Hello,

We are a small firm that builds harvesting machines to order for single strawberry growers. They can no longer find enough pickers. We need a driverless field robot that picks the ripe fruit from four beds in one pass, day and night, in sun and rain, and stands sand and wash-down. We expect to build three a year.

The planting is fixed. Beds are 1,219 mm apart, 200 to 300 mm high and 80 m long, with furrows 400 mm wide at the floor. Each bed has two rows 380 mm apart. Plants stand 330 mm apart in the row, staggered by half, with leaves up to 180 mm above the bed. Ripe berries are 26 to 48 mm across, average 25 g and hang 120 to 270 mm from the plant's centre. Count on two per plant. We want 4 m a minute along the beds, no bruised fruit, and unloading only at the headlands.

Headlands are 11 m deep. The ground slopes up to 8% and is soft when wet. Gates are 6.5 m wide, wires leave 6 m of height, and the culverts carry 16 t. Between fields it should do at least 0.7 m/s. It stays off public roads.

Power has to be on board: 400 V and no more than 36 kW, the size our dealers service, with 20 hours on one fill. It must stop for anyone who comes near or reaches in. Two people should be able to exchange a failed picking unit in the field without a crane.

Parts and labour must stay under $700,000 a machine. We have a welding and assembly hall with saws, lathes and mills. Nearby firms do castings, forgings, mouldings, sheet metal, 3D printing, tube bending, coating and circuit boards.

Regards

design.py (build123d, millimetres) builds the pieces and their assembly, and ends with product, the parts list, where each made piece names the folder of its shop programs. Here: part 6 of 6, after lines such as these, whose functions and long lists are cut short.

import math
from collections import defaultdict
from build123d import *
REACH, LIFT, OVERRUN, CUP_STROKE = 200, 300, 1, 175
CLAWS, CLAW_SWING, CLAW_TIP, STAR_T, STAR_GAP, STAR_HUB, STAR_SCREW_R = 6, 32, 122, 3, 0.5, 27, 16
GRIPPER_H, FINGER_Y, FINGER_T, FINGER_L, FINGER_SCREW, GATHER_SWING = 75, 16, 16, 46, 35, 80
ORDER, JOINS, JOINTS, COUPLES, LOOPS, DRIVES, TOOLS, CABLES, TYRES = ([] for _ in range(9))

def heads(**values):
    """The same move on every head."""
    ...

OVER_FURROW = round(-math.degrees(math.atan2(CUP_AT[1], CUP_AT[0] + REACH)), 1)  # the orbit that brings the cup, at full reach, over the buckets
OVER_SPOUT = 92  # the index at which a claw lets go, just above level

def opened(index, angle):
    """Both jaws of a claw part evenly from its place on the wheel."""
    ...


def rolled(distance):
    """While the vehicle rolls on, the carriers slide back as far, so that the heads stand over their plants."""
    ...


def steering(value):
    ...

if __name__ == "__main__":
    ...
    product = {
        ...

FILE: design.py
        # Rails: every branch has its breaker in the cabinet that feeds it
        #   400 V, 63 A: generator, by a 22 mm cable through the bridge to the drive cabinet (lockable main switch, 63 A breaker, two contactors in series);
        #                from there 16 mm cables to the control cabinet and the compressor, and 11 mm to the chiller with its pump and fan
        #   48 V, 310 A: supply in the control cabinet, behind two safety contactors in series and held under 52 V by a brake chopper,
        #                for all that moves on low voltage: the orbit servos, the driver boards and the six conveyors
        #   24 V, 165 A: supply in the control cabinet, for controls, computers, cameras, radios, brakes, valves, locks and lights, and for no motor;
        #                the rear battery backs it through 2 x 50 mm2 and a 200 A fuse, and the front battery only starts the diesel
        #   air, 6 bar:  compressor, receiver with dump valve, and a 10 mm hose to each carrier's valve island
        #   coolant:     two 19 mm hoses from the chiller to the drives' cold plates, and two to the control cabinet's heat exchanger
        #   earth:       welded bosses bond the frame to the generator, the drive cabinet and the deck; each 400 V cable has its earth core
        # Vehicle: each motor has a servo drive with a brake output in the drive cabinet, and one hybrid cable for power, brake and feedback
        #   4 wheel motors, 12 A, 30 A peak, with resolver: 12 mm, through the slewing ring and down the leg
        #   4 steering motors, 4.5 A, 10 A peak, with absolute encoder: 10 mm
        #   4 jack motors, 2 A, with encoder and limit switches, and 4 carrier motors, 2.5 A, with encoder: 8 mm, through the deck's lids
        # Carriers: through the energy chain to the junction box come 48 V (16 mm, 2 x 16 mm2, 63 A breaker; 36 A, and 73 A for a second)
        #   and a 10 mm control cable (24 V on a 10 A breaker, the 24 V ENABLE pair, Ethernet). Each load has a fused socket of its own:
        #   valve island, 24 V 1 A and its bus: 6 mm along the beam; gatherer, cup and gate have a 5/2 valve and a 4 mm twin tube each,
        #   with the reed switch leads tied to it
        #   vision computer, 24 V 1 A: a 6 mm power cable and a 6 mm data cable
        #   orbit servo, 48 V 5 A, 14 A peak, with its own drive, brake and encoder: 8 mm, with ENABLE for its safe torque off
        #   driver board, 48 V 4 A: 6 mm with four cores to J1 (48 V on pins 1 and 2, ENABLE on 3 and 4), and the computer's 6 mm link to J2,
        #   both by way of the orbit's slip ring, which also passes the air for cup and gate; the gatherer's goes down its still sleeve.
        #: K1 frees the four 60 V drivers, and K2 feeds the lift's brake
        #   reach, lift, index and claw steppers, 2 A, with absolute SSI encoders that need no homing: drivers A2 to A5, sockets J6 to J9, 5 mm each;
        #   the last three run in the reach's energy chain, and the last two go on in the lift's; the lift's cable also serves its brake (Q1, J10), and the index motor's its sensor (J5)
        #   2 cameras (J3, J4) and 2 light boards in series (Q2, J11, J12): 3 mm each
        #   the plugs of brake and lights are unlike: JST XA with three ways at J10, XA with two at J11, PH with two at J12
        # Deck: to each side's junction box go a 10 mm cable (24 V, 16 A breaker, Ethernet) and an 8 mm cable (48 V, 10 A breaker). From there go
        #   leads to 5 guard locks, 2 height gauges and a camera (24 V), and to the conveyors (48 V 1.3 A, with their own drivers and end sensors)
        # Ends: a 9 mm cable (24 V, 10 A breaker, Ethernet) from the control cabinet to each end's junction box, and from there leads to 2 lidars,
        #   the camera, the bed sensor, 4 stop buttons and the mast's antennas and lights. The rear box has an 8 mm cable (48 V, 6 A breaker) for the outfeed
        # Stop: the 8 buttons, the 10 guard locks, the radio stop and the lidars open two channels of the safety controller. It drops both
        #   400 V contactors and both 48 V contactors, which leaves every motor and conveyor without supply, lets go of ENABLE on every head,
        #   sets all brakes and dumps the air. The main switch feeds the 48 V supply, so it locks out the conveyors too. The locks free the doors only
        #   at standstill, and the reset, by hand, needs all doors shut. With the mode key at set-up, doors may stand open, and the axes
        #   and belts run only while the operator holds the radio's enabling switch.
        "cables": CABLES,
        "order": ORDER,
        "show": [
            {"move": {**steering(25), **{f"right door {k}": 175 for k in (1, 2, 3)}, **rolled(0), **heads(gatherer=GATHER_SWING)}, "seconds": 0.7},
            {"move": {**steering(0), "deck": -200}, "seconds": 0.6},
            {"move": {**rolled(70), **heads(gatherer=0)}, "seconds": 0.5},  # bunch the leaves
            {"move": {**rolled(180), **heads(orbit=180)}, "seconds": 0.8},  # look round the plant
            {"move": {**rolled(290), **heads(orbit=0)}, "seconds": 0.8},
            {"move": {**rolled(375), **heads(reach=40, lift=LIFT, **opened(0, CLAW_SWING))}, "seconds": 0.6},  # the lowest claw goes down open
            {"move": {**rolled(405), **heads(**opened(0, 0))}, "seconds": 0.2},
            {"move": {**rolled(475), **heads(reach=0, lift=0, index=OVER_SPOUT)}, "seconds": 0.5},  # pick the berry, and turn that claw level
            {"move": {**rolled(515), **heads(**opened(OVER_SPOUT, CLAW_SWING))}, "seconds": 0.5},  # it rolls into the cup
            {"move": {**rolled(585), **heads(**opened(360 / CLAWS, 0), orbit=OVER_FURROW, reach=REACH)}, "seconds": 0.5},  # the next claw is lowest
            {"move": {**rolled(640), **heads(cup=CUP_STROKE)}, "seconds": 0.4},
            {"move": {**rolled(680), **heads(gate=90)}, "seconds": 0.3},  # empty the cup into a bucket
        ],
        "spec": {"grams": 13600000, "volts": 400, "watts": 36000},
    }
